Subject: Chromatograph with automatic fraction collector for our catalogue

Hello,

We sell laboratory equipment by catalogue to university teaching labs and small protein labs. Many of them still separate proteins by hand and change tubes all night. We would like to offer one bench-top liquid chromatograph that does the whole run: a gradient mixer, a pump, a column stand, a UV detector and an automatic fraction collector. We expect to sell 200 a year, and can pay about 1,500 euros for each.

Our customers already have the glassware. The collector must hold 100 test tubes, 14 x 100 mm, of 12 ml each, so up to 1.2 kg of liquid. The largest column is a glass tube of 26 mm bore, 30 mm outside and 600 mm long. The mixer starts from two solutions of 500 ml. Liquids are water-based: buffers, salt and dilute alkali.

The pump should give 1 to 80 ml/min, and column, detector and the lines behind them work at up to 3 bar. The detector must read at 220, 254, 280 and 340 nm. A tube change should take no more than a second, and nothing should drip between tubes. The filled tubes should lift out together.

It has to stand on a bench space 650 mm wide and 600 mm deep, under a shelf 900 mm up, loose hoses and the mains lead aside. Please keep it under 25 kg, so that it can be moved without a trolley.

It runs on 230 V, 50 Hz and may draw 60 W. It takes a standard IEC mains lead, and needs a nine-pin serial port and a BNC output for a chart recorder. Students will spill, sometimes a whole vessel. That must not reach live parts; IEC 61010-1 applies.

Could you send us a proposal?

Kind regards,
Product manager, laboratory catalogue

The designer's answer:

**What a run asks of the machine**

A full rack holds 1.2 kg of liquid in 0.6 kg of glass and must start and stop a hundred times. Column, detector and lines see 3 bar. Up to half a litre may land on top of a mains-powered box. At 200 a year, tooling for each piece won't pay, so the shapes must suit general machines.

**One cabinet, with the wet stations outside**

Separate modules would need a 252 mm collector, a 122 mm mixer, two boxes of about 100 mm and some 150 mm for the column. That is over 720 mm in a row, against 650. I stack them instead. Collector and mixer share the deck, whose 390 mm takes 252 + 122 mm. Pump and detector sit on the upright front, and the controls on a 60 degree slope above. Only the flow cell brings liquid behind the front wall.

Plain plates screwed edge to edge would have to be well over 3 mm thick to hold threads in their edges. Folded 1.5 mm steel with clinch nuts does the same job. Some 0.75 m² of it weighs 9 kg (0.75 x 1.5 x 7.85); even doubling that would take the 20 kg instrument past 25 kg.

**A hundred tubes from one motor**

An XY carriage over ten rows of ten needs two motors and two slides under the drips. A turning rack with its own arm motor still needs two motors and two drivers. The price aim decides for one: the rack's spindle also drives the arm, through 6:1 and 10:1 spur stages. Each turn of the rack moves the arm 6 degrees, which at 160 mm is a 16.8 mm step of the nozzle. The nozzle draws a spiral from 95 to 27 mm radius, and 100 tubes lie along it at 16 mm pitch, in a little over four turns.

The loaded rack has an inertia of about 0.011 kg m² (1.8 kg at 70 mm, plus the discs). Reaching 180 deg/s in 0.1 s takes 0.35 N m. A 0.4 N m stepper through 5:1 is rated at 1.0 N m on the spindle. The longest step, 34 degrees at the innermost tubes, takes about 0.3 s.

A spring holds the arm's gears to one side. Without it, the 0.24 mm backlash at the sector's 90 mm radius would be 0.43 mm at the nozzle.

**Ends of a four-turn travel**

A plain stop on the spindle would meet its pin in the first turn. The stop arm therefore meets a pin in the idler wheel, which turns six times slower, 95 degrees before tube 1 and 95 degrees after tube 100. The idler wheel is 12 mm wide for a reason: if it jams, the spindle's 1.8 N m puts 180 N on its teeth, about 33 MPa at the acetal root (180 / (12 x 0.45)), half of what acetal yields at. A jammed sector fares worse: 1,200 N (1.8 x 6 / 0.009) would break its 6 mm teeth, so a slipping hub must limit the torque.

The tubes stand in three laser-cut acrylic discs round an aluminium hub with a knob, and lift out together. A pin on the spindle drives the hub, and ramps lead it into its slot. The arm is clamped on its post by a thumbscrew, so it swings aside for a rack change and must then be set over tube 1 again.

**No drips between tubes**

A solenoid valve sits on the arm, 136 mm from the nozzle, and the pump stops while it is shut. An infrared pair under the nozzle counts drops.

**A pump where only the hose is wet**

A piston pump needs seals and valves that salt crystals wear. I choose three rollers on a silicone hose of 3.2 mm bore. The rollers leave 2.6 mm for two walls of 1.6 mm, a squeeze of about a fifth. The track is concentric over 124 degrees and the rollers are 120 apart, so one always shuts the hose. A turn moves at most 1.0 ml (8.0 mm² x 128 mm), less what the rollers displace, perhaps 0.8 ml. At 150 rpm that is about 120 ml/min.

Pressure asks little of the shaft: 0.3 MPa x 8.0 mm² x 20.4 mm is 0.05 N m. Squeezing the hose takes more, and whether the motor's rated 0.7 N m is enough needs a test. A lever lifts the track 14 mm for loading.

**Mixer and column**

Two acrylic cups stand on an acrylic base, which suits water-based liquids and shows the levels. Each holds 567 ml below its lid. One needle cock joins them, and another shuts the outlet. Magnets under the deck turn a bar in the front cup, with a plastic insert in the deck because steel would short the field.

At 3 bar a column cap is pushed off with up to 289 N (0.3 x 962 mm²). It screws into a sleeve bonded to the glass over 11 mm, so the pressure puts at most 0.28 MPa on the bond; tightening the cap adds to that, by how much is to be worked out. The stand's 15 mm rod is screwed through the deck into a socket on the subplate that carries the collector.

**Four wavelengths from one lamp**

A monochromator doesn't fit the price. One mercury and zinc lamp with a phosphor, and four filters in a thumbwheel, do. The strong 254 nm line passes a 1.5 mm pinhole instead of the 5 mm beam, which leaves (1.5/5)² = 9 % of it. The amplifier sits directly behind the photodiode, under a steel shield, as the currents are nanoamperes.

**Keeping a spill from 230 V**

Deck and sides are one folded piece. The deck overhangs the rear by 20 mm and ends in a 12 mm drip lip. Spindle and post pass through raised necks in rubber grommets. Inside, a gutter over inlet and supply falls 5 degrees and empties over drain holes in the base. The collector's tray has its own drain. Base, front, rear and cover are bonded to earth.

**How the pieces are made**

- Cabinet: laser, brake and powder coat.
- Shafts, housings and caps: turned. The gears' seats in the subplate are bored in one set-up, so that the centres hold.
- Gears: hobbed, in brass against acetal, to run dry.
- Tray: vacuum formed, which needs only a simple plug.
- Pump body, front and bed: milled ABS. Three injection moulds would not pay at 200 a year.

Motors, bearings, valves, lamp, displays, supply and laboratory clamps are bought.

**Leads, assembly and service**

Base, front and deck are built as units. The cover is lowered on, its leads are plugged in through the open back, and the rear closes last. For service it comes off first, and its leads let it lie behind the cabinet. The arm's lead hangs in a bow to a sealed socket in the deck. Plugs that would do harm if swapped are unlike. The pump head comes off by two thumbscrews.

**Check against the brief**

- Tubes: met for 100 of 14 x 100 mm, missed for lifting them out. They come out together, but only 11 mm of the small knob stands above the tubes' mouths, too little for wet fingers. A handle for the whole hand must replace the knob. The dust cover leaves 19 mm above the mouths, so a place for the handle that keeps them free is to be worked out, perhaps as a bow that folds down round the rim. A rack that misses its drive pin stands high, and the dust cover won't seat.
- Tube change: met by calculation, 0.3 s at the worst step. Lost steps go unseen until the next home signal, and may misplace a turn of fractions; an encoder on the spindle must show them at once.
- No drips: to be tested, as the hose beyond the valve stays full.
- Flow: to be tested; 120 ml/min calculated against 80, and 1 ml/min needs a steady 1.25 rpm.
- 3 bar: missed for the pump hose, the rest to be tested. The pump won't stall there, as 3 bar adds only 0.05 N m to the load of a motor rated at 0.7. A relief valve on the front wall, between pump and column, therefore opens to waste at 3.3 bar, where a column cap takes 317 N (0.33 x 962). How far the pressure rises above that at the pump's full flow is to be tested. Silicone pump hoses are mostly rated below 3 bar, so one of a firmer rubber must be found.
- Vessels: met, 567 ml each.
- Column: met, 26 x 600 mm.
- Wavelengths: filters fitted; light at 220 and 340 nm to be tested.
- Liquids: missed for salt and alkali. The valve's body is brass and must be rinsed after either. A valve that wets only PEEK and PTFE must replace it; its price, its weight on the arm and whether it shuts against 3 bar are to be checked. Its ports need 10 mm of thread in plastic against 4 in brass, and two of them won't fit the present 21 mm, so its body and its seat on the arm are to be worked out.
- Space: met, 560 wide, 517 deep and 803 mm high.
- Mass: met, 20 kg.
- Power: 230 V; the 60 W is to be measured, from a 75 W supply.
- Connections: met, with a C14 inlet, a D-sub 9 socket and a BNC socket.
- Spills and IEC 61010-1: missed for the lamp's leads, the rest to be tested. The mains switch is at the rear, out of easy reach. A splash-proof stop button on the control panel therefore cuts the supply's 24 V, and with it every motor and the lamp. After its release the controller must start nothing until a key is pressed, which isn't in the model yet. The 230 V stays at the rear under the gutter, and is cut there or at the wall plug, which must stay within easy reach. The lamp's leads carry a dangerous voltage too, outside the gutter and behind a panel with unsealed windows and key slot; they need a drip cover of their own.
- Price: not costed; the sum against 1,500 euros is due before release. The geared arm, the folded cabinet, the filter wheel and the absence of moulds serve it.

The stirrer's magnets work across 26 mm, so their grip on the bar also needs a test.

**A slippery rack and wet brass**

The model that follows has neither the handle asked for under tubes nor the valve asked for under liquids. Both hold up its release: the handle guards the user from a dropped rack of glass, and the valve keeps salt and alkali off brass. The slipping hub, the encoder, the firmer hose and the lamp's cover are still to be drawn as well, and hold up the release too.

design.py (build123d, millimetres) builds the pieces and their assembly, and ends with product, the parts list, where each made piece names the folder of its shop programs. Its other words: bodies: what moves as one, the first standing still; joins: how the copies of a body hold; joints: a tree, each at 0 in the pose drawn; after: joints that move first; holds_by: the pair that keeps a setting, or hand, or load; stops: copies that meet at the end of a range; loops: pins that close a linkage; couples: gears, screws, belts and cables; followers: pushed along until they touch; springs: their two ends; cables: drawn only; order: each copy with the way it comes from, and how far; show: about six seconds of the product at work; comes_out: pulls right out; along: threaded on before the wire is fixed; carries: the load of its use; yearly: how many are made in a year; spec: the ratings, loads, sizes and flows of such a product; turn: leaves its place by turning; drives: what moves each axis; tools: tool points with their payload. Part 1 of 5:

FILE: design.py
"""Bench-top liquid chromatograph: gradient mixer, peristaltic pump, column stand, UV detector and 100-tube fraction collector."""

from math import acos, asin, atan2, cos, degrees, dist, hypot, radians, sin, sqrt, tan

from build123d import *


# ---- Standard parts
PITCH = {2.5: 0.45, 3: 0.5, 4: 0.7, 5: 0.8, 6: 1, 8: 1.25, 10: 1.5}
CLEAR = {2.5: 2.9, 3: 3.4, 4: 4.5, 5: 5.5, 6: 6.6, 8: 8.5, 10: 10.5}
CLINCH_HOLE = {3: 4.2, 4: 5.4}
STANDOFF_D = 4.2
BEARING = {"6001": (12, 17.1, 28, 8), "6800": (10, 12.9, 19, 5), "684": (4, 5.6, 9, 4)}  # bore, inner ring, outside, width
NEMA17_HOLES, NEMA17_PILOT = 31, 22
NEMA23_HOLES, NEMA23_PILOT = 47.14, 38.1
VALVE_THREAD, PORT_THREAD, PORT_TAPPED = 4, 10, 10.5  # M5 fittings: their length in brass and in plastics, and the latter's holes
PCB = 1.6
FILM, LABEL = 0.3, 0.5
GLUE_LINE = 0.1

# ---- Cabinet
WIDTH = 390
DEPTH = 390
FLOOR, CREASE, DECK = 12, 176, 273
SLOPE = 60
SHEET, BEND = 1.5, 1.5
EDGE_BREAK = 0.3  # the cut rims of cover, front and rear are brushed before the powder
LIP = 18  # folded flanges
PROUD = 1  # the cover stands ahead of the front
EAVE, EAVE_LIP = 20, 12  # the deck overhangs the rear and is turned down, so that a spill drips clear of seam and vents
INNER = WIDTH / 2 - SHEET
FACE_HALF = INNER - SHEET - BEND
BASE_TOP, CEILING = FLOOR + SHEET, DECK - SHEET
PANEL_TOP_Y = (CEILING - CREASE) / tan(radians(SLOPE))
FOOT_D, FOOT_X, FOOT_Y = 22, 178, 24
FEET = [(x, y) for y in (FOOT_Y, DEPTH - FOOT_Y) for x in (-FOOT_X, FOOT_X)]
SEAM = 11  # screws from the fold
BASE_SCREWS = [(x, y) for y in (SEAM, DEPTH - SEAM) for x in (-150, 0, 150)]
FRONT_SEAM_Z, PANEL_SEAM, BASE_SEAM_Y, REAR_SEAM_Z = 100, 55, (110, 280), (60, 240)
VENT_L, VENT_W, VENT_PITCH, VENT_AT, VENT_COUNT = 50, 4, (60, 10), (60, 228), (4, 6)  # close under the eave, and away from the mains parts
INLET_AT, INLET_CUT, INLET_HOLES = (-140, 75), (27.5, 47.5), 40  # IEC 60320 C14 with fuse and switch
HOOD_W, HOOD_OUT, HOOD_FALL, HOOD_FLANGE, HOOD_Z = 80, 55, 10, 18, 120  # over the mains plug; it falls by so many degrees
HOOD_SCREWS = [(INLET_AT[0] + dx, HOOD_Z + SEAM) for dx in (-25, 25)]  # they hold the drip shield too
DRIP_SIDES, DRIP_REACH, DRIP_RIMS, DRIP_FALL, DRIP_Z = (-43, 92), 138, (26, 10), 5, 116  # a gutter over inlet and supply, which falls to the left
BASE_DRAINS, BASE_DRAIN_D = [(-183, y) for y in (270, 310, 340)], 5  # under its low end
SERIAL_AT, SERIAL_CUT, SERIAL_HOLES = (60, 60), (20.5, 11.4), 25  # D-sub 9 to IEC 60807-3
SERIAL_SHELL, JACK_D, JACK_PITCH, JACK_HOLE, JACK_STUD = (19.3, 10.7), 2.85, 0.635, 3.2, 8  # its jack posts are 4-40 UNC
RECORDER_AT, RECORDER_D = (130, 60), 9.7  # BNC

# ---- Control panel: across, and up the slope from the crease
OVERLAY_HALF, OVERLAY_FROM, OVERLAY_TO = 190, 1, 108
KEY_SIZE, KEY_RISE, KEY_HOLE = (11.6, 8.6), 0.6, 7
KEYPAD_AT, KEYPAD_PITCH = (-125, 21.5), (14.5, 9.5)
PUMP_KEYS_AT, PUMP_KEYS_PITCH = (14, 37.5), (13.5, 11.5)
KEYPAD_BOARD, KEYPAD_HOLES = (94, 40), (65, 20)
PUMP_KEY_BOARD, PUMP_KEY_HOLES = (74, 22), 47
PANEL_STANDOFF, TACT_H = 8, 8.5  # the tact switches' plungers end 0.1 under the embossed keys
TACT_LEGS, TACT_HOLE = (6.5, 4.5), 1.1
LCD_AT, LCD_WINDOW, LCD_HOLES = (-125, 73), (63, 35), (74, 48)
LED_AT, LED_WINDOW, LED_HOLES = (-14.5, 60.5), (46, 15), 56
METER_AT, METER_BEZEL, METER_CUT, METER_DEEP = (104.5, 51), (72, 36), (68, 33), 38  # DIN 43700
RANGE_AT, RANGE_PITCH, RANGE_KEYS, RANGE_SLOT, RANGE_HOLES = (115.5, 11.5), 12, 7, (85, 7.5), 98
KNOBS = [(94, 88), (156, 54), (156, 32.5)]  # stirrer speed, absorbance zero, transmission
POT_HOLE, POT_LUG, KNOB_GAP = 7.5, 7.8, 1.2
BUTTON_AT, BUTTON_HOLE = (156, 88), 12.2
HALT_AT, HALT_HOLE, HALT_D, HALT_DEEP = (-50, 26), 22.3, 22, 40  # the stop button, between keypad and pump keys
DIAGRAM_Z, DIAGRAM = 87, (103, 70)
RELIEF_AT, RELIEF_HOLES, RELIEF_EAR_T, RELIEF_OUT = (20, 34), 26, 4, 38  # relief valve, on the front under the diagram

# ---- Collector drive
RACK = (-62, 195)
POST = (39, 317)
SUB_TOP, SUB_T = 219, 4
SUB_UNDER = SUB_TOP - SUB_T
SUB_LEFT, SUB_RIGHT, SUB_FRONT, SUB_BACK, SUB_CORNER = -187, 74, 98, 366, 36
MOTOR_WAY = 6
PILLARS = [(-165, 110), (50, 110), (62, 270), (-40, 354)]
PILLAR_D, PILLAR_H = 12, CEILING - SUB_TOP
MODULE, BACKLASH = 1, 0.12  # taken off each gear
PILOT_PLAY = 0.04  # of the motor, the two housings and the idler's stud in the subplate's bored holes
MOTOR_TEETH, WHEEL_TEETH, PINION_TEETH, IDLER_TEETH, IDLER_PINION_TEETH, SECTOR_TEETH = 20, 100, 20, 120, 18, 180
RACK_RATIO = WHEEL_TEETH / MOTOR_TEETH
IDLER_RATIO = IDLER_TEETH / PINION_TEETH
ARM_RATIO = IDLER_RATIO * SECTOR_TEETH / IDLER_PINION_TEETH
WHEEL_FACE, PINION_FACE, PINION_HUB, PINION_HUB_D = 6, 8, 8, 17
IDLER_FACE, SPINDLE_PINION_FACE = 12, 14  # wide, as the small pinion can put the whole of the spindle's torque on these teeth
UPPER_MESH, LOWER_MESH = 196, 182  # undersides of the wheels
HUB_D, HUB_PIN, HUB_PIN_D, HUB_PIN_L = 30, 11, 3, 28  # cross pins above the wheels' undersides
SPINDLE_D, SPINDLE_TAIL, SPINDLE_COLLAR, SHAFT_FLAT = 12, 8, 16, 0.5
SPINDLE_FOOT, SPINDLE_SEAT, SPINDLE_TOP = 173, 296, 340
HOUSING_D, HOUSING_FLANGE, HOUSING_PILOT, HOUSING_BOLTS, CAP_BOLTS = 42, 62, 34, 26, 17.5
HOUSING_H, FLANGE_T, CAP_T = 45, 4, 3
NECK_D, NECK_TOP, GROMMET_HOLE = 20, 283, 25  # bearing cap and post housing rise through the deck in grommets
POST_D, POST_PLAY = 10, 0.05
POST_FLANGE, POST_PILOT, POST_BOLTS, POST_HOUSING_H = 42, 20, 16, 59
BUSH_D, BUSH_L, BUSH_FLANGE, BUSH_FLANGE_T = 14, 10, 18, 2
COLLAR_D, COLLAR_H = 20, 8
END_PLAY = 0.2
IDLER_BORE, IDLER_SPIGOT, IDLER_PINION_FACE, IDLER_PILOT, IDLER_WASHER = 6, 12, 10, 8, 1.6
SECTOR_SPAN = (-6, 32)  # degrees from the tooth in mesh at tube 1
HOME_R, VANE_D, VANE_L, SWITCH_HOLES = 43, 2, 14, 19
FLAG_R, FLAG = 60, (2, 6)  # the sector's flag darkens an end switch for 170 degrees of the rack each way, past the stop
STOP_R, STOP_PIN_D, STOP_PIN_L, STOP_TURNS = 50, 6, 18, 5  # the pin under the idler wheel; the stop arm meets it from the other side after nearly so many turns
STOP_ARM_L, STOP_ARM_W, STOP_BORE = 50, 10, PINION_HUB_D + 0.05
TIMING_D, TIMING_R = 3, (38, 40, 32)  # at tube 1 a setting pin passes through spindle wheel, idler wheel and sector into the subplate
SPRING_ARM, SPRING_ANCHOR, SPRING_EYE, SPRING_STUD = 28, (-4, 349), 6.5, 12
DECK_SOCKETS, DECK_SOCKET_D, DECK_SOCKET_H, PLUG_L = [(60, 359), (-100, 356)], 12, 5, 27  # M8 connectors for the drip arm and the leak probe

# ---- Tray, rack and dust cover
TRAY_UNDER, TRAY_H, TRAY_WALL = 279, 22, 2
TRAY_R, TRAY_STEP_R, TRAY_FLOOR_R, TRAY_STEPS = 126, 123.5, 116, (6, 12)
TRAY_FOOT_D, TRAY_FOOT_R = 12, 90
TRAY_COLLAR_D, TRAY_COLLAR_H, TRAY_HOLE = 27, 11, 24
SPOUT_D, SPOUT_BORE, SPOUT_Z, SPOUT_IN, SPOUT_OUT = 10, 7, 7.5, 14, 18  # the tray's drain at the back: its sill is 2 above the floor and 9 under the collar's top
SPOUT_SEAT, WASTE_HOSE_D = TRAY_R - 0.3, 13
COVER_NOTCH = (24, 17)  # for the spout and the probe's lead
PROBE_AT, PROBE = (-20, 180), (30, 16, 3)  # leak probe
DISC_D, DISC_T = 228, 3
DISC_Z = (305, 340, 380)
TUBE_D, TUBE_L, TUBE_WALL, TUBE_HOLE, TUBE_SEAT = 14, 100, 0.6, 14.5, 8  # 12 ml
TUBE_COUNT, TUBE_PITCH, FIRST_TUBE_R = 100, 16, 95
RACK_PILLAR_R, RACK_PILLAR_D, RACK_PILLAR_BASE = 104, 7, 8.5
RACK_FOOT_H, RACK_FOOT_HEX = 11, 5  # the feet reach 2 below the hub
RACK_HUB_D, RACK_FLANGE, RACK_BOLTS = 18, 38, 14
DRIVE_PIN_D, DRIVE_PIN_L, DRIVE_PIN_TIP, DRIVE_PIN_Z = 4, 12, 8, 307
SLOT_MOUTH, SLOT_STRAIGHT, INDEX_R, INDEX_D = 15, 2.5, 109, 4  # the hub's slot, and the hole in the top disc that marks its side
KNOB_D, KNOB_H, KNOB_BALL = 25, 35, 11
COVER_D, COVER_WALL, COVER_TOP, COVER_LID, COVER_SLOT = 240, 3, 426, 3, 14
COVER_EAR = (163, 20, 56)  # its reach, and its width at tip and root
LOWER_EAR_Z, LOWER_EAR_T = 374, 6
COVER_FOOT = TRAY_UNDER + TRAY_STEPS[0] + TRAY_WALL

# ---- Drip arm
ARM_L, ARM_Z, ARM_D = 160, 473, 6
BLOCK_W, BLOCK_T, BLOCK_BACK, BLOCK_FRONT = 18, 10, 11, 48
VALVE_X, VALVE_HOLES, VALVE_PORT, VALVE_W = 24, 10, 7, 21
HEAD_L, HEAD_W, HEAD_TOP, HEAD_UNDER, HEAD_BEAM, HEAD_SCREW = 28, 10, 6, -15, -12, 2.5  # drop counter: the beam is 9 under the nozzle's tip, twice a hanging drop's length
CHAMBER_D, CHAMBER_TOP, DIODE_SEAT, DROP_STOP = 7, -1, (3, 5), 1.5  # the stops narrow the beam to under half a drop
ARM_SOCKET, HEAD_SOCKET, NOZZLE_D, NOZZLE_L = 14, 8, 3, 9
POST_TOP = ARM_Z + BLOCK_T / 2
SPIGOT_D, SCREW_GROOVE_D, SCREW_GROOVE_W, ARM_SCREW_L = 8, 7, 5, 8  # the post's end, and the groove in which the arm's thumbscrew bears

# ---- Pump: across and up from the rotor's axis, and out from the front wall
PUMP_X, PUMP_Z = -127, 62
PUMP_HALF, PUMP_TOP, PUMP_TOP_HALF, PUMP_SHOULDER = 42, 59, 20, 28.5
PUMP_HIP, PUMP_BOTTOM, PUMP_BOTTOM_HALF = -14.5, -32, 25
ARCH = [(9, 15.5), (20, 7), (PUMP_HALF, -3)]
BODY_T, BED_LAND, BED_T, PUMP_T = 26, 38, 46, 62
PUMP_GAP = 0.3
HOSE_D, HOSE_BORE, HOSE_OUT = 6.4, 3.2, 33
TRACK_R, WRAP, EXIT, EXIT_R = 23.6, 62, 35, 20  # the rollers squeeze the two walls of the hose by a fifth
FLARE, FLARE_R = 30, 4  # beyond the track the bed stands off for the thickest hose
GRIP_X, GRIP_W, GRIP_T, GRIP_H, GRIP_VEE, GRIP_STROKE = 36.5, 13.6, 6, 18, 120, 8  # the notches take hoses of 4 to 9.6 mm
GRIP_PIN, GRIP_SEAT, GRIP_ROOM, GRIP_SPRING_TOP = 8, 15, 25.5, 28  # heights above the notch's corner
GRIP_PLAY, GRIP_PIN_DEEP = 0.2, 12.2
ROLLER_D, ROLLER_L, ORBIT, CHEEK_D, CHEEK_T, CHEEK_GAP = 12, 14, 15, 38, 3, 14.6
ROTOR_ROOM = 44
PUMP_SHAFT_D, CHEEK_BORE, SPOOL_D, TANG, SHAFT_EYE = 10, 12, 14, 4, 13.6
REAR_BEARING, PUMP_SEAT, ROLLER_SEAT = 17, BEARING["6800"][2] - 0.05, BEARING["684"][2] - 0.01
CAM_Y, CAM_D, CAM_THROW, CAM_PAST, CAM_FLANGE, CRANK_D = 40, 26, 7, 6, 30, 8
CRANK = (-CAM_THROW * sin(radians(CAM_PAST)), CAM_Y - CAM_THROW * cos(radians(CAM_PAST)))
BED_LIFT = 2 * (CAM_Y - CRANK[1])
LEVER_D, LEVER_L, LEVER_KNOB_AT, LEVER_KNOB_L, LEVER_TAPPED = 4, 53, 44, 17, 10.5
GUIDE_X, GUIDE_Y, GUIDE_L, GUIDE_W, GUIDE_WEB = 27, 10, 34, 6, 6
SHOE_W, SHOE_T, SHOE_PLAY, SHOE_SCREWS = 9, 3, 0.1, (12, 23)
THUMB_SCREWS = [(-29.5, -13), (29.5, -13)]
HEAD_SCREWS, HEAD_SCREW_SEAT = [(-16, -24), (16, -24)], 14
HEAD_DOWELS = [(-24, -20), (24, -20)]
ADAPTER_SCREWS = [(-16, 22), (16, 22), (0, -24)]
ADAPTER_D, ADAPTER_L, ADAPTER_PILOT, ADAPTER_BORE = 78, 25, 30, 22
COUPLING_D, COUPLING_L, COUPLING_OUT = 18, 25, 3
PUMP_LABEL = [(-35, 29.5), (35, 29.5), (17.5, 53.5), (-17.5, 53.5)]

# ---- Detector
CELL_X, CELL_Z = 86, 93
PLATE, PLATE_T, PLATE_SCREW, PORT = (42, 90), 8, 38.5, 22
CARRIER, BOSS_T, YOKE_T, YOKE_SCREWS = (28, 64), 7, 18, (20, 24)
CELL_W, CELL_L, PORT_D = 12.5, 56, 2
WEEP_AT, WEEP_W, WEEP_DEEP = (8, -34.5), 4, 1.5  # a leak from the cell runs out under the plate
BEAM_Y, BEAM_D = BOSS_T + CELL_W / 2, 5
WHEEL_X, WHEEL_D, WHEEL_T, WHEEL_SLOT, WHEEL_PLAY = 115, 76, 8, (10, 42), 0.2
FILTER_R, FILTER_D, FILTER_T, AXLE_D = 21, 12.5, 4, 6
FILTER_STOPS = (9, 1.5, 9, 9)  # before the filters for 220, 254, 280 and 340 nm: the pinhole cuts the lamp's strong line to a tenth of the 5 mm beam
WHEEL_Y = BEAM_Y + FILTER_R
DETENT_R, DETENT_BALL, DETENT_NOTCH, DETENT_DEEP = 11, 4, 2.5, 14
OPTIC_EAR, OPTIC_LEFT, OPTIC_BACK, OPTIC_H, OPTIC_EAR_T = 30, 44, 52, 94, 6
OPTIC_RIGHT = WHEEL_X - WHEEL_T / 2 - WHEEL_PLAY
OPTIC_STUDS = [(36.5, CELL_Z - 24), (36.5, CELL_Z + 24)]
LAMP_X, LAMP_D, LAMP_SEAT, LAMP_LIT, LAMP_GRIP = 57, 10, 18, 28, 32
SENSOR_T, SENSOR_HEADS, SENSOR_SUNK, SENSOR_SCREWS = 16, 6.5, 3, [(y, z) for z in (-41, 41) for y in (8, 46)]
SHIELD_SCREWS = [(27, z) for _, z in SENSOR_SCREWS[::2]]  # behind the front's side flange
DIODE_D, DIODE_H, DIODE_PINS = 9.2, 4, 5.08  # TO-5
AMP_BOARD, AMP_HOLES, AMP_SPACER, SHIELD_H, SHIELD_HALF = (46, 58), (36, 48), 5, 24, 33

# ---- Gradient mixer
MIXER = (131, 220)
MIXER_SIZE, MIXER_T, SOLE_T, MIXER_FOOT = (122, 256), 17, 3, 4
MIXER_FEET, FOOT_STEM_D, FOOT_STEM_L = (98, 230), 3.5, 9
MIXER_UNDER = DECK + MIXER_FOOT + SOLE_T
CUP_D, CUP_WALL, CUP_H, CUP_Y, CUP_SEAT = 105, 5, 84, 60, 1
CUP_SPIGOT_D, CUP_SPIGOT_L = 103, 1.5  # turned true for the solvent cement
LID_D, LID_T, LID_SPIGOT = 110, 5, 4
COCK_D, COCK_Y, COCK_Z, COCK_SEAT, COCK_SEAL = 8, 85, 8, -25, 30
COCK_THREAD, COCK_PITCH, COCK_ENGAGED = 10, 1, 20
COCK_WAIST, COCK_DRILL, COCK_UNREAMED = 7.4, 7.8, 0.6  # the reamer stops short of the drill's point
COCK_SHOULDER, COCK_KNOB = MIXER_SIZE[0] / 2 + 7, (20, 17)
DUCT_D, DUCT_DEEP, DRAIN_X, DUCT_X, INFLOW_Y, RISER = 3, 2, -20, -35, -45, (-12, -114)
STIRRER = (MIXER[0], MIXER[1] - CUP_Y)
INSERT_D, INSERT_FLANGE, INSERT_T, STIRRER_STUD = 66, 104, 3, 44
STIRRER_FACE, BRACKET_HALF, BRACKET_W, STIRRER_HOLES = 245, 33, 36, 16
MAGNET_D, MAGNET_H, MAGNET_R, CARRIER_D, CARRIER_H, CARRIER_Z = 20, 10, 14, 54, 20, 250

# ---- Column stand
ROD = (-173, 350)
ROD_D, ROD_L, ROD_JOINT, ROD_THREAD, SOCKET_D = 15, 530, 465, 18, 24
ROD_FLATS, ROD_FLATS_Z, JOINT_THREAD, SOCKET_DOWEL, SOCKET_DOWEL_DEEP = 13, (5, 17), 14, 8.5, 8
CLAMP_Z, CLAMP_REACH, CLAMP_OFFSET, SHANK_D, CLAMP_SCREW, CLAMP_EYE = 505, 145, 15, 7, 51, 14
BOSS_BACK, BOSS_FRONT = 18, 27
COLUMN = (ROD[0] - CLAMP_REACH, ROD[1] - CLAMP_OFFSET)
COLUMN_Z, COLUMN_L, COLUMN_BORE, COLUMN_D = 421, 600, 26, 30
END_D, END_TOP, END_UNDER, END_THREAD, END_PITCH = 48, 13, -5, 42, 1.5
SLEEVE_TOP, SLEEVE_UNDER = -8, -33
END_FLUTES, END_FLUTE_D, END_FLUTE_DEEP, SLEEVE_FLUTE_L = 6, 8, 0.8, 18
END_FLUTE_R = (END_D + END_FLUTE_D) / 2 - END_FLUTE_DEEP
SLEEVE_FLOOR, END_CLEAR = -22, 1.5  # the cap stays clear of the floor, so that it bears on the net alone
END_SPIGOT = SLEEVE_FLOOR + END_CLEAR
GLAND_D, GLAND_L, GLAND_MOUTH, GLAND_LEAD_IN, BACKING_L = 35, 4, 36.6, 20, 4  # the mouth is wider than the O-ring on the glass, and leads in at 20 degrees
NET_CORD, NET_GAP, MESH_T = 1.5, 1.2, 0.5  # an O-ring between the glass and the net's ring, squeezed by a fifth
END_PORT, END_BORE = 7.5, 1.5
FITTING_NECK, FITTING_H, FERRULE_L = 1.5, 8, 2.5  # the fitting bears on its ferrule, with its head clear of the cap
DISTRIBUTOR_D, DISTRIBUTOR_T, GROOVE_W, GROOVE_DEEP, GROOVE_RINGS, GROOVE_RAYS = COLUMN_D + 0.2, 2, 1.5, 0.6, (6.5, 11.5), 8

# ---- Supply and boards
SUPPLY_AT, SUPPLY, SUPPLY_HOLES = (-110, 310), (99, 97, 30), 55
INVERTER_AT, INVERTER_HOLES = (-20, 80), 72
EARTH_AT, REAR_EARTH_AT, FRONT_EARTH_AT, DECK_EARTH_AT = (-175, 290), (-30, 95), (-20, 100), (150, 280)
STRAPS_AT = [(REAR_EARTH_AT[0], 335), (FRONT_EARTH_AT[0], 30), (DECK_EARTH_AT[0], 230)]  # on the base
BOARD_AT, BOARD, BOARD_HOLES, BOARD_MIDDLE, BOARD_STANDOFF = (0, 190), (170, 120), (160, 110), 80, 10
SOCKETS = {
    "lcd": (-62, -52), "keypad": (-37, -52), "pump keys": (-11, -52), "pump display": (10, -52), "speed": (29, -52), "button": (43, -52), "amplifier": (60, -52),
    "pump motor": (-77, -24), "rack motor": (-77, 9), "supply": (-77, 34), "stop": (-50, -32),
    "home": (-55, 52), "first": (-39, 52), "last": (-23, 52), "head": (-2, 52), "serial": (22, 52), "stirrer": (42, 52), "lamp": (60, 52),
    "leak": (77, 34), "recorder": (77, -34),
}
KEYPAD_SOCKET, PUMP_KEY_SOCKET = (41.5, 0), (-32, 0)
AMP_TRIMMER, TRIMMER_HOLE = (-10.5, -17), 5  # a driver reaches it through the cover's side and the shield
PH_PITCH, VH_PITCH = 2, 3.96  # JST PH and VH plugs
AMP_SOCKETS = {"controller": (-6.5, 23.5), "meter": (7, 23.5), "range": (1, -23.5), "zero": (-18.5, 10), "span": (-18.5, -10)}


# ---- Places worked out from the sizes

def polar(radius, angle, about=(0, 0)):
    return (about[0] + radius * cos(radians(angle)), about[1] + radius * sin(radians(angle)))


def heading(a, b):
    return degrees(atan2(b[1] - a[1], b[0] - a[0]))


def ring(radius, count, first=0, about=(0, 0)):
    return [polar(radius, first + 360 * k / count, about) for k in range(count)]


def grid(centre, pitch, count=(2, 2)):
    return [(centre[0] + (i - (count[0] - 1) / 2) * pitch[0], centre[1] + (j - (count[1] - 1) / 2) * pitch[1]) for j in range(count[1]) for i in range(count[0])]


def pair(centre, spacing):
    return grid(centre, (spacing, 0), (2, 1))


def corner_angle(a, b, opposite):
    """The angle of a triangle between its sides a and b."""
    return degrees(acos((a * a + b * b - opposite * opposite) / (2 * a * b)))


def mesh_phase(driver_phase, driver_teeth, teeth, towards):
    """How a gear is turned so that it meshes with a driver, from which it lies in the direction towards."""
    return towards + 180 + 180 / teeth + (towards - driver_phase) * driver_teeth / teeth


ARM_ANGLE = heading(POST, RACK) + corner_angle(dist(POST, RACK), ARM_L, FIRST_TUBE_R)


def nozzle_at(turn):
    """Where the nozzle stands when the rack has turned clockwise by so many degrees from tube 1."""
    return polar(ARM_L, ARM_ANGLE - turn / ARM_RATIO, POST)


def under_nozzle(turn):
    """The point of the rack that is then under the nozzle."""
    return polar(dist(RACK, nozzle_at(turn)), heading(RACK, nozzle_at(turn)) + turn)


def tube_turns():
    """The rack's angle at each tube: they lie one pitch apart on the spiral that the nozzle draws."""
    turns = [0]
    while len(turns) < TUBE_COUNT:
        step = 10
        for _ in range(12):
            step *= TUBE_PITCH / dist(under_nozzle(turns[-1]), under_nozzle(turns[-1] + step))
        turns.append(turns[-1] + step)
    return turns


TUBE_TURNS = tube_turns()
TUBES = [under_nozzle(turn) for turn in TUBE_TURNS]
RACK_PILLARS = ring(RACK_PILLAR_R, 3, 60)
TRAY_FEET = ring(TRAY_FOOT_R, 6, 30, RACK)
RACK_MOTOR = polar(MODULE * (MOTOR_TEETH + WHEEL_TEETH) / 2, 180, RACK)
IDLER_SPAN, SECTOR_REACH = MODULE * (PINION_TEETH + IDLER_TEETH) / 2, MODULE * (IDLER_PINION_TEETH + SECTOR_TEETH) / 2
IDLER = polar(IDLER_SPAN, heading(RACK, POST) + corner_angle(dist(RACK, POST), IDLER_SPAN, SECTOR_REACH), RACK)
SECTOR_ANGLE = heading(POST, IDLER) % 360
SECTOR_MIDDLE = sum(SECTOR_SPAN) / 2


def stop_angle():
    """How far the stop arm is short of the idler's axis when it meets the pin; it then pushes the pin toward that axis, so the teeth take next to no load."""
    angle = 60
    for _ in range(12):
        pin = polar(STOP_R, (STOP_TURNS * 180 - angle) / IDLER_RATIO, (IDLER_SPAN, 0))
        angle = heading((0, 0), pin) + degrees(asin((STOP_ARM_W + STOP_PIN_D) / 2 / hypot(*pin)))
    return angle


RACK_MIDDLE, RACK_STROKE = TUBE_TURNS[-1] / 2, STOP_TURNS * 360 - 2 * stop_angle()
RACK_RANGE = (RACK_MIDDLE - RACK_STROKE / 2, RACK_MIDDLE + RACK_STROKE / 2)
STOP_ARM_ANGLE = (heading(RACK, IDLER) + 180 + RACK_MIDDLE) % 360  # halfway through the rack, arm and pin point away from each other
IDLER_PHASE = mesh_phase(0, PINION_TEETH, IDLER_TEETH, heading(RACK, IDLER))
IDLER_PINION_PHASE = mesh_phase(SECTOR_ANGLE, SECTOR_TEETH, IDLER_PINION_TEETH, SECTOR_ANGLE)
STOP_PIN_ANGLE = heading(RACK, IDLER) - RACK_MIDDLE / IDLER_RATIO
TIMING_ANGLES = (-45, IDLER_PINION_PHASE + 90 + 180 / IDLER_PINION_TEETH, SECTOR_ANGLE + SECTOR_MIDDLE)  # the idler's hole is in line with a tooth of its pinion
TIMING_HOLES = [polar(*hole) for hole in zip(TIMING_R, TIMING_ANGLES, (RACK, IDLER, POST))]
IDLER_HOLES = [(polar(STOP_R, STOP_PIN_ANGLE - IDLER_PHASE), STOP_PIN_D), (polar(TIMING_R[1], TIMING_ANGLES[1] - IDLER_PHASE), TIMING_D)]
TAIL_PIN = SPINDLE_FOOT + PINION_HUB / 2
SPRING_ANGLE = 90 - SECTOR_ANGLE
POST_ANGLE = ARM_ANGLE + 90  # of its cross pin
SOCKET_PIN = (ROD[0] + SOCKET_DOWEL, ROD[1])
SWITCHES = [(polar(HOME_R, -90, RACK), -90), *((polar(FLAG_R, a, POST), a) for a in (SECTOR_ANGLE + SECTOR_MIDDLE - t / ARM_RATIO for t in (0, TUBE_TURNS[-1])))]
SWITCH_SCREWS = [p for at, angle in SWITCHES for p in ring(SWITCH_HOLES / 2, 2, angle, at)]
KEYPAD_KEYS, PUMP_KEYS = grid(KEYPAD_AT, KEYPAD_PITCH, (4, 4)), grid(PUMP_KEYS_AT, PUMP_KEYS_PITCH, (3, 2))
BOARD_SCREWS = grid((0, 0), BOARD_HOLES) + grid((0, 0), (0, BOARD_MIDDLE), (1, 2))
BOARD_POSTS = [(BOARD_AT[0] + x, BOARD_AT[1] + y) for x, y in BOARD_SCREWS]
KEY_POSTS = grid(KEYPAD_AT, KEYPAD_HOLES) + pair(PUMP_KEYS_AT, PUMP_KEY_HOLES)
RELIEF_SCREWS = grid(RELIEF_AT, (0, RELIEF_HOLES), (1, 2))
DISPLAY_POSTS = grid(LCD_AT, LCD_HOLES) + pair(LED_AT, LED_HOLES) + pair(RANGE_AT, RANGE_HOLES)
ROLLERS = ring(ORBIT, 3, 90)
CHEEK_OUT = (HOSE_OUT - CHEEK_GAP / 2 - CHEEK_T, HOSE_OUT + CHEEK_GAP / 2)
FRONT_BEARING = BED_T + PUMP_GAP
BED_LIP, BED_SKIN = CHEEK_OUT[1], CHEEK_OUT[1] + CHEEK_T + PUMP_GAP
SHOE_BACK = BODY_T - GUIDE_WEB - SHOE_PLAY - SHOE_T
DETENT_SINK = DETENT_BALL / 2 - sqrt(DETENT_BALL**2 - DETENT_NOTCH**2) / 2
DETENT_X = WHEEL_X - WHEEL_T / 2 + DETENT_SINK - DETENT_BALL / 2

X, Y, Z = Vector(1, 0, 0), Vector(0, 1, 0), Vector(0, 0, 1)
FRONT = Plane.XZ
REAR = Plane.XZ.offset(-DEPTH)
PANEL = Plane((0, 0, CREASE), x_dir=X, z_dir=(0, -sin(radians(SLOPE)), cos(radians(SLOPE))))
DRIP = Plane((INLET_AT[0], DEPTH - SHEET, DRIP_Z)).rotated((0, -DRIP_FALL, 0))
PUMP = Plane((PUMP_X, 0, PUMP_Z), x_dir=X, z_dir=-Y)
CELL = Plane((CELL_X, 0, CELL_Z), x_dir=X, z_dir=-Y)
SENSOR = Plane((OPTIC_RIGHT, 0, CELL_Z), x_dir=Y, z_dir=X)
ARM = Plane((*POST, ARM_Z), x_dir=(*polar(1, ARM_ANGLE), 0), z_dir=Z)
AMP = Plane(SENSOR.from_local_coords((SHEET + 2 + AMP_BOARD[0] / 2, 0, SENSOR_T + AMP_SPACER)), x_dir=-Y, z_dir=X)
AMP_POSTS = grid((AMP.origin.Y, 0), AMP_HOLES)
DIODE_PADS = grid((AMP.origin.Y - BEAM_Y, 0), (0, DIODE_PINS), (1, 2))
SEAM_ON_PANEL = PANEL.from_local_coords((0, PANEL_SEAM, -SEAM))
FRONT_SEAMS = [(SEAM, FRONT_SEAM_Z), (SEAM_ON_PANEL.Y, SEAM_ON_PANEL.Z)]
BASE_SEAMS = [(y, FLOOR + SEAM) for y in BASE_SEAM_Y]
REAR_SEAMS = [(DEPTH - SEAM, z) for z in REAR_SEAM_Z]
SIDE_SCREWS = FRONT_SEAMS + BASE_SEAMS + REAR_SEAMS
ON_BASE = (Align.CENTER, Align.CENTER, Align.MIN)


# ---- Features

def outline(corners, plane=Plane.XY):
    """A closed sketch through corners (x, y). A third number rounds that corner, or chamfers it if it is negative."""
    points, turns = [Vector(*c[:2]) for c in corners], []
    for k, corner in enumerate(corners):
        p, size = points[k], corner[2] if len(corner) > 2 else 0
        back, on = (points[k - 1] - p).normalized(), (points[(k + 1) % len(points)] - p).normalized()
        half = radians(back.get_angle(on)) / 2
        leg = size / tan(half) if size > 0 else -size
        turns.append((p + back * leg, p + (back + on).normalized() * (size / sin(half) - size) if size > 0 else None, p + on * leg))
    with BuildSketch(plane) as sketch:
        with BuildLine():
            for (start, middle, end), following in zip(turns, turns[1:] + turns[:1]):
                if middle is not None:
                    ThreePointArc(start, middle, end)
                elif (end - start).length > 1e-6:
                    Line(start, end)
                if (following[0] - end).length > 1e-6:
                    Line(end, following[0])
        make_face()
    return sketch.sketch


def both_sides(corners):
    """The right half of an outline and its mirror image."""
    return [*corners, *((-c[0], *c[1:]) for c in reversed(corners))]


def turned(*corners, mode=Mode.ADD):
    """Revolves a half section of (radius, height) corners about Z."""
    revolve(outline(corners, Plane.XZ), Axis.Z, mode=mode)


def sleeve(bore, outside, z0, z1, edge=0):
    turned((bore / 2, z0, -edge if bore else 0), (outside / 2, z0, -edge), (outside / 2, z1, -edge), (bore / 2, z1, -edge if bore else 0))


def rod(d, start, way, length, mode=Mode.ADD):
    with Locations(Plane(start, z_dir=way)):
        Cylinder(d / 2, length, align=ON_BASE, mode=mode)


def block(xs, ys, zs, mode=Mode.ADD):
    with Locations((sum(xs) / 2, sum(ys) / 2, sum(zs) / 2)):
        Box(*(abs(b - a) for a, b in (xs, ys, zs)), mode=mode)


def drill(places, d, depth, plane=Plane.XY, z=0, up=False):
    """Holes from height z of a plane, downward unless up."""
    for place in places:
        rod(d, plane.from_local_coords((*place, z)), plane.z_dir * (1 if up else -1), depth, Mode.SUBTRACT)


def tap(places, d, depth, plane=Plane.XY, z=0, up=False):
    """Blind metric threads, with the tap drill's run-out beyond them."""
    drill(places, d, depth, plane, z, up)
    drill(places, d - PITCH[d], depth + 3 * PITCH[d], plane, z, up)


def window(places, size, depth, plane=Plane.XY, z=0, radius=0.8, mode=Mode.SUBTRACT):
    """Rounded rectangles, from height z of a plane downward."""
    w, h = size[0] / 2, size[1] / 2
    for x, y in places:
        extrude(outline([(x - w, y - h, radius), (x + w, y - h, radius), (x + w, y + h, radius), (x - w, y + h, radius)], plane.offset(z)), amount=depth, dir=-plane.z_dir, mode=mode)


def folded(points, plane):
    """The section of a folded strip that has one face along the points and its metal to the left of them."""
    p = [Vector(*q) for q in points]
    left = [Z.cross(b - a).normalized() for a, b in zip(p, p[1:])]
    near, far = [], []
    for k, q in enumerate(p):
        a, b = left[max(k - 1, 0)], left[min(k, len(left) - 1)]
        other = q + (a + b) * (SHEET / (1 + a.dot(b)))
        radii = (0, 0) if k in (0, len(left)) else (BEND + SHEET, BEND) if a.cross(b).Z > 0 else (BEND, BEND + SHEET)
        near.append((q.X, q.Y, radii[0]))
        far.append((other.X, other.Y, radii[1]))
    return outline(near + far[::-1], plane)


def brushed(section, edge_break, **extent):
    """Extrudes a flat or folded sheet, and breaks both edges of its cut rim."""
    sheet, beside = extrude(section, **extent, mode=Mode.PRIVATE).solid(), {}
    for face in sheet.faces():
        for edge in face.edges():
            beside.setdefault(edge, []).append(face.normal_at(edge @ 0.5))
    rim = [edge for edge, (a, b) in beside.items() if abs(a.dot(b)) < 0.1 and abs(edge.length - SHEET) > 1e-4]
    add(sheet.chamfer(edge_break, None, rim) if edge_break else sheet)


def side_flanges(face, start, end, edge_break):
    """A flange folded back from each side edge of a face of the cabinet."""
    section = Plane(face.from_local_coords((0, start, 0)), x_dir=face.x_dir, z_dir=face.y_dir)
    brushed(folded([(-INNER, LIP), (-INNER, 0), (INNER, 0), (INNER, LIP)], section), edge_break, amount=end - start, dir=face.y_dir)


def side_holes(places, d):
    for plane, up in ((Plane.YZ.offset(WIDTH / 2), False), (Plane.YZ.offset(-WIDTH / 2), True)):
        drill(places, d, 2 * SHEET, plane, up=up)


def cross_thread(d, z, reach):
    """A tapped hole from +X to the axis, for a set screw."""
    rod(d, (0, 0, z), X, reach, Mode.SUBTRACT)


def cross_hole(z, across, angle=0):
    """A hole through the axis, for a spring pin."""
    rod(HUB_PIN_D, (*polar(-across / 2, angle), z), (*polar(1, angle), 0), across, Mode.SUBTRACT)


def flat(radius, z0, z1):
    block((radius - SHAFT_FLAT, radius + 1), (-radius, radius), (z0, z1), Mode.SUBTRACT)


def stud_corners(d, shoulder, length):
    """The corners of a threaded end with its relief, from the axis at its tip to the shoulder; it points down if length is negative."""
    way, root = (1 if length > 0 else -1), d / 2 - 0.7 * PITCH[d]
    relief = shoulder + way * 2 * PITCH[d]
    return [(0, shoulder + length), (d / 2, shoulder + length, -0.7 * PITCH[d]), (d / 2, relief), (root, relief), (root, shoulder)]


def gear_outline(teeth):
    """Involute teeth of 20 degrees, one of them on +X."""
    pitch = MODULE * teeth / 2
    base, root, tip = pitch * cos(radians(20)), pitch - 1.25 * MODULE, pitch + MODULE
    involute = lambda r: tan(acos(min(base / r, 1))) - acos(min(base / r, 1))
    half = lambda r: 90 / teeth + degrees(involute(pitch) - involute(r) - BACKLASH / 2 / pitch)
    low, step, edges = max(root, base), 360 / teeth, []
    for at in (k * step for k in range(teeth)):
        for side in (-1, 1):
            edges.append(Edge.make_three_point_arc(*(polar(r, at + side * half(r)) for r in (low, (low + tip) / 2, tip))))
            if low > root:
                edges.append(Edge.make_line(polar(root, at + side * half(root)), polar(low, at + side * half(low))))
        edges.append(Edge.make_three_point_arc(*(polar(tip, at + side * half(tip)) for side in (-1, 0, 1))))
        edges.append(Edge.make_three_point_arc(polar(root, at + half(root)), polar(root, at + step / 2), polar(root, at + step - half(root))))
    return Face(Wire(edges))


def gear_teeth(teeth, z0, z1, mode=Mode.ADD):
    extrude(Pos(0, 0, z0) * gear_outline(teeth), amount=z1 - z0, dir=Z, mode=mode)


def hexagon(across, z0, z1, mode=Mode.ADD):
    extrude(outline(ring(across / sqrt(3), 6), Plane.XY.offset(z0)), amount=z1 - z0, dir=Z, mode=mode)


def flutes(radius, count, d, z0, z1):
    drill(ring(radius, count), d, z1 - z0, z=z1)


# ---- Cabinet

def make_cover(edge_break=EDGE_BREAK):
    """Deck and sides in one. They run on past the rear, where the deck ends in a drip lip."""
    edge, back = (DECK - SHEET - BEND - CREASE) / tan(radians(SLOPE)) - PROUD, DEPTH + EAVE - SHEET - BEND
    side = [(-PROUD, FLOOR, 2), (back, FLOOR, 2), (back, DECK - SHEET - BEND), (edge, DECK - SHEET - BEND), (-PROUD, CREASE)]
    with BuildPart() as part:
        brushed(folded([(WIDTH / 2, CREASE), (WIDTH / 2, DECK), (-WIDTH / 2, DECK), (-WIDTH / 2, CREASE)], FRONT.offset(-edge)), edge_break, amount=back - edge, dir=Y)
        for s in (1, -1):
            brushed(outline(side, Plane.YZ.offset(s * INNER)), edge_break, amount=SHEET, dir=X * s)
        brushed(folded([(DEPTH + EAVE, DECK - EAVE_LIP), (DEPTH + EAVE, DECK), (DEPTH, DECK)], Plane.YZ.offset(-FACE_HALF)), edge_break, amount=2 * FACE_HALF, dir=X)
        side_holes(SIDE_SCREWS, CLEAR[4])
        drill([AMP_TRIMMER], TRIMMER_HOLE, SHEET, AMP, WIDTH / 2 - AMP.origin.X)
        drill(PILLARS + pair(STIRRER, 2 * STIRRER_STUD) + [DECK_EARTH_AT], 4, SHEET, z=DECK)  # clinch studs
        drill([RACK, POST], GROMMET_HOLE, SHEET, z=DECK)
        drill([STIRRER], INSERT_D + 0.4, SHEET, z=DECK)
        drill([ROD], CLEAR[10], SHEET, z=DECK)
        drill(DECK_SOCKETS, DECK_SOCKET_D + 0.3, SHEET, z=DECK)
    return part.part


def panel_openings(depth, z, meter=METER_CUT):
    """What goes through both the panel and its overlay."""
    window([LCD_AT], LCD_WINDOW, depth, *z)
    window([LED_AT], LED_WINDOW, depth, *z)
    window([METER_AT], meter, depth, *z)
    window([RANGE_AT], RANGE_SLOT, depth, *z)
    drill(KNOBS, POT_HOLE, depth, *z)
    drill([BUTTON_AT], BUTTON_HOLE, depth, *z)
    drill([HALT_AT], HALT_HOLE, depth, *z)


def make_front(edge_break=EDGE_BREAK):
    """Upright front and sloping panel in one."""
    section = [(PANEL_TOP_Y + LIP, CEILING), (PANEL_TOP_Y, CEILING), (0, CREASE), (0, BASE_TOP), (LIP, BASE_TOP)]
    with BuildPart() as part:
        brushed(folded(section, Plane.YZ.offset(-FACE_HALF)), edge_break, amount=2 * FACE_HALF, dir=X)
        side_flanges(FRONT, FLOOR + LIP + 6, CREASE - 8, edge_break)
        side_flanges(PANEL, 12, 96, edge_break)
        side_holes(FRONT_SEAMS, CLINCH_HOLE[4])
        drill(BASE_SCREWS[:3], CLINCH_HOLE[4], SHEET, z=BASE_TOP, up=True)
        panel_openings(SHEET, (PANEL, 0))
        drill(KEYPAD_KEYS + PUMP_KEYS, KEY_HOLE, SHEET, PANEL)
        drill(KEY_POSTS + DISPLAY_POSTS, STANDOFF_D, SHEET, PANEL)
        drill([(x + POT_LUG, y) for x, y in KNOBS], 3, SHEET, PANEL)
        drill([(0, 0)], ADAPTER_PILOT + 0.3, SHEET, PUMP)
        drill(THUMB_SCREWS + ADAPTER_SCREWS, CLEAR[4], SHEET, PUMP)
        window([(0, 0)], (CARRIER[0] + 1, CARRIER[1] + 1), SHEET, CELL, radius=3)
        drill([(WEEP_AT[0], -CARRIER[1] / 2 - 1)], WEEP_W + 1, SHEET, CELL)
        drill([(0, -PLATE_SCREW), (0, PLATE_SCREW)], CLEAR[4], SHEET, CELL)
        window([(WHEEL_X, CELL_Z)], WHEEL_SLOT, SHEET, FRONT)
        drill(OPTIC_STUDS + [FRONT_EARTH_AT], 4, SHEET, FRONT)  # clinch studs
        drill(RELIEF_SCREWS, CLEAR[3], SHEET, FRONT)
    return part.part


def make_base():
    section = [(-INNER, FLOOR + LIP), (-INNER, FLOOR), (INNER, FLOOR), (INNER, FLOOR + LIP)]
    with BuildPart() as part:
        extrude(folded(section, FRONT.offset(-SHEET - BEND)), amount=DEPTH - 2 * (SHEET + BEND), dir=Y)
        side_holes(BASE_SEAMS, CLINCH_HOLE[4])
        drill(BASE_SCREWS, CLEAR[4], SHEET, z=BASE_TOP)
        drill(FEET, CLINCH_HOLE[4], SHEET, z=BASE_TOP)
        drill(BOARD_POSTS, STANDOFF_D, SHEET, z=BASE_TOP)
        drill(pair(SUPPLY_AT, SUPPLY_HOLES), CLEAR[3], SHEET, z=BASE_TOP)
        drill(pair(INVERTER_AT, INVERTER_HOLES), 3, SHEET, z=BASE_TOP)
        drill([EARTH_AT] + STRAPS_AT, 4, SHEET, z=BASE_TOP)
        drill(BASE_DRAINS, BASE_DRAIN_D, SHEET, z=BASE_TOP)
        window(grid((PUMP_X, 100), VENT_PITCH, (1, VENT_COUNT[1])), (VENT_L, VENT_W), SHEET, z=BASE_TOP, radius=VENT_W / 2)
    return part.part


def make_rear(edge_break=EDGE_BREAK):
    section = [(DEPTH - LIP, BASE_TOP), (DEPTH, BASE_TOP), (DEPTH, CEILING), (DEPTH - LIP, CEILING)]
    with BuildPart() as part:
        brushed(folded(section, Plane.YZ.offset(-FACE_HALF)), edge_break, amount=2 * FACE_HALF, dir=X)
        side_flanges(Plane(REAR.origin, x_dir=-X, z_dir=Y), FLOOR + LIP + 6, CEILING - 8, edge_break)
        side_holes(REAR_SEAMS, CLINCH_HOLE[4])
        drill(BASE_SCREWS[3:], CLINCH_HOLE[4], SHEET, z=BASE_TOP, up=True)
        window(grid(VENT_AT, VENT_PITCH, VENT_COUNT), (VENT_L, VENT_W), SHEET, REAR, SHEET, VENT_W / 2)
        if edge_break:
            outside = part.faces().filter_by(Axis.Y).group_by(Axis.Y)[-1]
            chamfer([edge for face in outside for vent in face.inner_wires() for edge in vent.edges()], edge_break)
        window([INLET_AT], INLET_CUT, SHEET, REAR, SHEET)
        window([SERIAL_AT], SERIAL_CUT, SHEET, REAR, SHEET)
        window([SERIAL_AT], (SERIAL_HOLES + JACK_HOLE, JACK_HOLE), SHEET, REAR, SHEET, JACK_HOLE / 2)
        drill(pair(INLET_AT, INLET_HOLES) + HOOD_SCREWS, CLEAR[3], SHEET, REAR, SHEET)
        drill([RECORDER_AT], RECORDER_D, SHEET, REAR, SHEET)
        drill([REAR_EARTH_AT], 4, SHEET, REAR, SHEET)
    return part.part


def make_inlet_hood():
    """Leads what drips from the eave past the mains plug. y = 0 is the outside of the rear."""
    with BuildPart() as part:
        extrude(folded([(0, HOOD_FLANGE), (0, 0), polar(HOOD_OUT, -HOOD_FALL)], Plane.YZ), amount=HOOD_W / 2, both=True)
        drill([(x - INLET_AT[0], z - HOOD_Z) for x, z in HOOD_SCREWS], CLEAR[3], SHEET, FRONT)
    return part.part


def make_drip_shield():
    """Catches what comes through the deck above the mains parts. y = 0 is the inside of the rear."""
    (left, right), (back, front) = DRIP_SIDES, DRIP_RIMS
    screws = [DRIP.to_local_coords(Vector(x, DEPTH, z)) for x, z in HOOD_SCREWS]
    with BuildPart() as part:
        extrude(folded([(-DRIP_REACH, front), (-DRIP_REACH, 0), (0, 0), (0, back)], Plane.YZ.offset(left)), amount=right - left, dir=X)
        drill([(p.X, p.Z) for p in screws], CLEAR[3], SHEET, FRONT, up=True)
    return part.part

def key_bumps(z):
    """The embossed keys, standing on height z."""
    with BuildPart() as bump:
        for rise, shrink in ((0, 0), (KEY_RISE, 1.2)):
            with BuildSketch(Plane.XY.offset(z + rise)):
                Ellipse(KEY_SIZE[0] / 2 - shrink, KEY_SIZE[1] / 2 - shrink)
        loft()
    return [Pos(x, y) * bump.part for x, y in KEYPAD_KEYS + PUMP_KEYS]


def make_overlay():
    with BuildPart() as part:
        window([(0, (OVERLAY_FROM + OVERLAY_TO) / 2)], (2 * OVERLAY_HALF, OVERLAY_TO - OVERLAY_FROM), FILM, z=FILM, radius=3, mode=Mode.ADD)
        add(key_bumps(FILM))
        add(key_bumps(0), mode=Mode.SUBTRACT)
        panel_openings(FILM, (Plane.XY, FILM), (METER_CUT[0] + 2, METER_CUT[1] + 1))
    return part.part


def make_diagram_plate():
    with BuildPart() as part:
        window([(0, 0)], DIAGRAM, LABEL, z=LABEL, radius=2, mode=Mode.ADD)
    return part.part


# ---- Collector drive

GEAR_SEATS = [(RACK_MOTOR, NEMA17_PILOT + PILOT_PLAY), (RACK, HOUSING_PILOT), (POST, POST_PILOT), (IDLER, IDLER_PILOT)]


def make_subplate(undersize=0):
    """The seats that set the gears' centres are bored in one set-up."""
    corners = [(SUB_LEFT, SUB_FRONT, 5), (SUB_RIGHT, SUB_FRONT, 5), (SUB_RIGHT, SUB_BACK - SUB_CORNER, 5), (SUB_RIGHT - SUB_CORNER, SUB_BACK, 5), (SUB_LEFT, SUB_BACK, 5)]
    with BuildPart() as part:
        extrude(outline(corners), amount=SUB_T, dir=-Z)
        drill(PILLARS + [SPRING_ANCHOR], CLEAR[4], SUB_T)
        drill([ROD], CLEAR[6], SUB_T)
        drill([SOCKET_PIN], 3, SUB_T)
        for place, d in GEAR_SEATS:
            drill([place], d - undersize, SUB_T)
        block((RACK_MOTOR[0] - MOTOR_WAY / 2, RACK_MOTOR[0] + MOTOR_WAY / 2), (SUB_FRONT, RACK_MOTOR[1]), (-SUB_T, 0), Mode.SUBTRACT)  # the motor slides out to the front with its pinion
        drill(grid(RACK_MOTOR, (NEMA17_HOLES, NEMA17_HOLES)), CLEAR[3], SUB_T)
        drill(ring(HOUSING_BOLTS, 4, 45, RACK) + ring(POST_BOLTS, 3, 90, POST), 4, SUB_T)
        drill(SWITCH_SCREWS, 3, SUB_T)
        drill(TIMING_HOLES, TIMING_D, SUB_T)
    return part.part


def make_pillar():
    with BuildPart() as part:
        sleeve(0, PILLAR_D, 0, PILLAR_H, 0.5)
        tap([(0, 0)], 4, 12, up=True)
        tap([(0, 0)], 4, 12, z=PILLAR_H)
    return part.part


def make_spindle_housing():
    seat, lip = BEARING["6001"][2] / 2, BEARING["6001"][2] / 2 - 2
    pilot = (HOUSING_PILOT - PILOT_PLAY) / 2
    with BuildPart() as part:
        turned((lip, -SUB_T), (pilot, -SUB_T, -0.5), (pilot, 0), (HOUSING_FLANGE / 2, 0, -0.5), (HOUSING_FLANGE / 2, FLANGE_T, -0.5),
               (HOUSING_D / 2, FLANGE_T), (HOUSING_D / 2, HOUSING_H, -0.5), (seat, HOUSING_H, -0.5), (seat, 0), (lip, 0))
        drill(ring(HOUSING_BOLTS, 4, 45), CLEAR[4], FLANGE_T, z=FLANGE_T)
        tap(ring(CAP_BOLTS, 3), 3, 7, z=HOUSING_H)
    return part.part


def make_bearing_spacer():
    seat, length = BEARING["6001"][2] / 2, HOUSING_H - 2 * BEARING["6001"][3]
    with BuildPart() as part:
        turned((seat - 2, 0), (seat - 0.1, 0, -0.3), (seat - 0.1, length, -0.3), (seat - 2, length))
    return part.part


def make_bearing_cap():
    """Its neck stands 10 above the deck, and centres the tray."""
    lip, rim, bore, top = BEARING["6001"][2] / 2 - 2, HOUSING_D / 2 + 1, SPINDLE_COLLAR / 2 + 0.5, NECK_TOP - SUB_TOP - HOUSING_H
    with BuildPart() as part:
        turned((bore, 1), (lip, 1), (lip, 0), (rim, 0), (rim, CAP_T), (NECK_D / 2, CAP_T), (NECK_D / 2, top, -0.8), (bore, top))
        drill(ring(CAP_BOLTS, 3), CLEAR[3], CAP_T, z=CAP_T)
    return part.part


def make_spindle():
    """Heights are those above the bench."""
    r, step, collar = SPINDLE_D / 2, SPINDLE_FOOT + PINION_HUB + SPINDLE_PINION_FACE, SUB_TOP + HOUSING_H
    slip, seat = 0.02, SUB_TOP - 1
    with BuildPart() as part:
        turned((0, SPINDLE_FOOT), (SPINDLE_TAIL / 2 - slip, SPINDLE_FOOT, -0.5), (SPINDLE_TAIL / 2 - slip, step), (r - slip, step, -0.5), (r - slip, seat), (r, seat + 1), (r, collar),
               (SPINDLE_COLLAR / 2, collar, -0.3), (SPINDLE_COLLAR / 2, SPINDLE_SEAT, -0.3), (r - 0.04, SPINDLE_SEAT), (r - 0.04, SPINDLE_TOP, -1), (0, SPINDLE_TOP))
        cross_hole(TAIL_PIN, SPINDLE_TAIL, STOP_ARM_ANGLE + 90)
        cross_hole(UPPER_MESH + HUB_PIN, SPINDLE_D)
        drill([(0, DRIVE_PIN_Z)], DRIVE_PIN_D, SPINDLE_D, Plane.YZ, r)
    return part.part


def pinion(bore, hub, face):
    """Teeth on z = 0, hub above them."""
    with BuildPart() as part:
        gear_teeth(PINION_TEETH, 0, face)
        turned((0, face), (hub / 2, face), (hub / 2, face + PINION_HUB, -0.5), (0, face + PINION_HUB))
        drill([(0, 0)], bore, face + PINION_HUB, up=True)
    return part.part


def make_motor_pinion():
    hub = 15
    with BuildPart() as part:
        add(pinion(5, hub, PINION_FACE))
        cross_thread(4, PINION_FACE + PINION_HUB / 2, hub)
    return part.part


def make_spindle_pinion():
    """It hangs hub down, and shares its cross pin with the stop arm."""
    with BuildPart() as part:
        add(pinion(SPINDLE_TAIL, PINION_HUB_D, SPINDLE_PINION_FACE))
        cross_hole(SPINDLE_PINION_FACE + PINION_HUB / 2, PINION_HUB_D, 90 - STOP_ARM_ANGLE)
    return part.part


def make_stop_arm():
    """Sweeps under the idler wheel, whose pin comes into its way only at the two ends of the rack's travel."""
    with BuildPart() as part:
        rod(HUB_PIN_L, (0, 0, 0), Z, PINION_HUB)
        window([(STOP_ARM_L / 2, 0)], (STOP_ARM_L, STOP_ARM_W), PINION_HUB, z=PINION_HUB, radius=2, mode=Mode.ADD)
        fillet(part.edges().filter_by(Axis.Z).filter_by_position(Axis.X, 0, HUB_PIN_L / 2 - 0.1), 6)
        drill([(0, 0)], STOP_BORE, PINION_HUB, up=True)
        cross_hole(PINION_HUB / 2, HUB_PIN_L, 90)
    return part.part


def make_spindle_wheel():
    top, nose = SUB_TOP - UPPER_MESH, SPINDLE_COLLAR / 2
    with BuildPart() as part:
        gear_teeth(WHEEL_TEETH, 0, WHEEL_FACE)
        turned((0, WHEEL_FACE), (HUB_D / 2, WHEEL_FACE), (HUB_D / 2, HUB_PIN + 5, -0.5), (nose, HUB_PIN + 5), (nose, top, -0.3), (0, top))
        drill([(0, 0)], SPINDLE_D, top, up=True)
        cross_hole(HUB_PIN, HUB_D)
        drill([polar(HOME_R, -90)], VANE_D, WHEEL_FACE, up=True)
        drill([polar(TIMING_R[0], TIMING_ANGLES[0])], TIMING_D, WHEEL_FACE, up=True)
    return part.part


def make_idler_wheel():
    with BuildPart() as part:
        gear_teeth(IDLER_TEETH, 0, IDLER_FACE)
        drill([(0, 0)], IDLER_SPIGOT, IDLER_FACE, up=True)
        for place, d in IDLER_HOLES:
            drill([place], d, IDLER_FACE, up=True)
    return part.part


def make_idler_pinion():
    spigot = IDLER_SPIGOT / 2 + 0.04
    with BuildPart() as part:
        gear_teeth(IDLER_PINION_TEETH, 0, IDLER_PINION_FACE)
        turned((0, -IDLER_FACE), (spigot, -IDLER_FACE, -0.5), (spigot, 0), (0, 0))  # knurled
        drill([(0, 0)], IDLER_BORE, IDLER_FACE + IDLER_PINION_FACE, z=IDLER_PINION_FACE)
    return part.part


def make_idler_stud():
    """Hangs from z = 0, the subplate's underside."""
    journal, shoulder, groove = IDLER_BORE / 2 - 0.025, LOWER_MESH + IDLER_FACE + IDLER_PINION_FACE + END_PLAY - SUB_UNDER, LOWER_MESH - SUB_UNDER
    pilot, pilot_l = (IDLER_PILOT - PILOT_PLAY) / 2, SUB_T - 0.5
    with BuildPart() as part:
        turned(*stud_corners(6, pilot_l, 11), (pilot, pilot_l, -0.4), (pilot, 0), (6, 0, -0.3), (6, shoulder, -0.3), (journal, shoulder), (journal, groove), (2.5, groove), (2.5, groove - 0.75),
               (journal, groove - 0.75), (journal, groove - 3, -0.4), (0, groove - 3))
    return part.part


def sector_outline():
    rim, (first, last) = MODULE * (SECTOR_TEETH + 2) / 2, SECTOR_SPAN
    with BuildSketch() as sketch:
        add(outline([(*polar(rim + 10, first - 1),), (*polar(rim + 10, last + 1),), (*polar(rim - 8, last + 1), 7), (*polar(21, 105), 12), (*polar(21, 170), 12), (*polar(SPRING_ARM + 10, SPRING_ANGLE - 14), 6),
                     (*polar(SPRING_ARM + 10, SPRING_ANGLE + 14), 6), (*polar(21, -60), 8), (*polar(rim - 8, first - 1), 7)]))
        Circle(rim, mode=Mode.INTERSECT)
    return sketch.sketch


def sector_blank():
    top = SUB_UNDER - BUSH_FLANGE_T - END_PLAY - UPPER_MESH
    with BuildPart() as part:
        extrude(sector_outline(), amount=WHEEL_FACE, dir=Z)
        rod(HUB_D, (0, 0, 0), Z, top)
        drill([(0, 0)], POST_D, top, up=True)
        with BuildSketch():
            with PolarLocations(FLAG_R, 1, SECTOR_MIDDLE):
                RectangleRounded(*FLAG, 0.3)
        extrude(amount=VANE_L)
        drill([polar(TIMING_R[2], SECTOR_MIDDLE)], TIMING_D, WHEEL_FACE, up=True)
        drill([polar(SPRING_ARM, SPRING_ANGLE)], 4.2, WHEEL_FACE, up=True)
        cross_hole(HUB_PIN, HUB_D, POST_ANGLE - SECTOR_ANGLE)
    return part.part


def make_sector():
    """Black, so that its flag stops infrared."""
    with BuildPart() as part:
        add(sector_blank())
        gear_teeth(SECTOR_TEETH, 0, SUB_UNDER - UPPER_MESH, Mode.INTERSECT)
    return part.part


def make_spring_post():
    with BuildPart() as part:
        turned(*stud_corners(4, 0, -SPRING_STUD), (3.5, 0, -0.3), (3.5, SPRING_EYE - 1), (2, SPRING_EYE - 1), (2, SPRING_EYE + 1), (3.5, SPRING_EYE + 1), (3.5, SPRING_EYE + 3.5), (0, SPRING_EYE + 3.5))
    return part.part


SPRING_ENDS = (polar(SPRING_ARM, SECTOR_ANGLE + SPRING_ANGLE, POST), SPRING_ANCHOR)
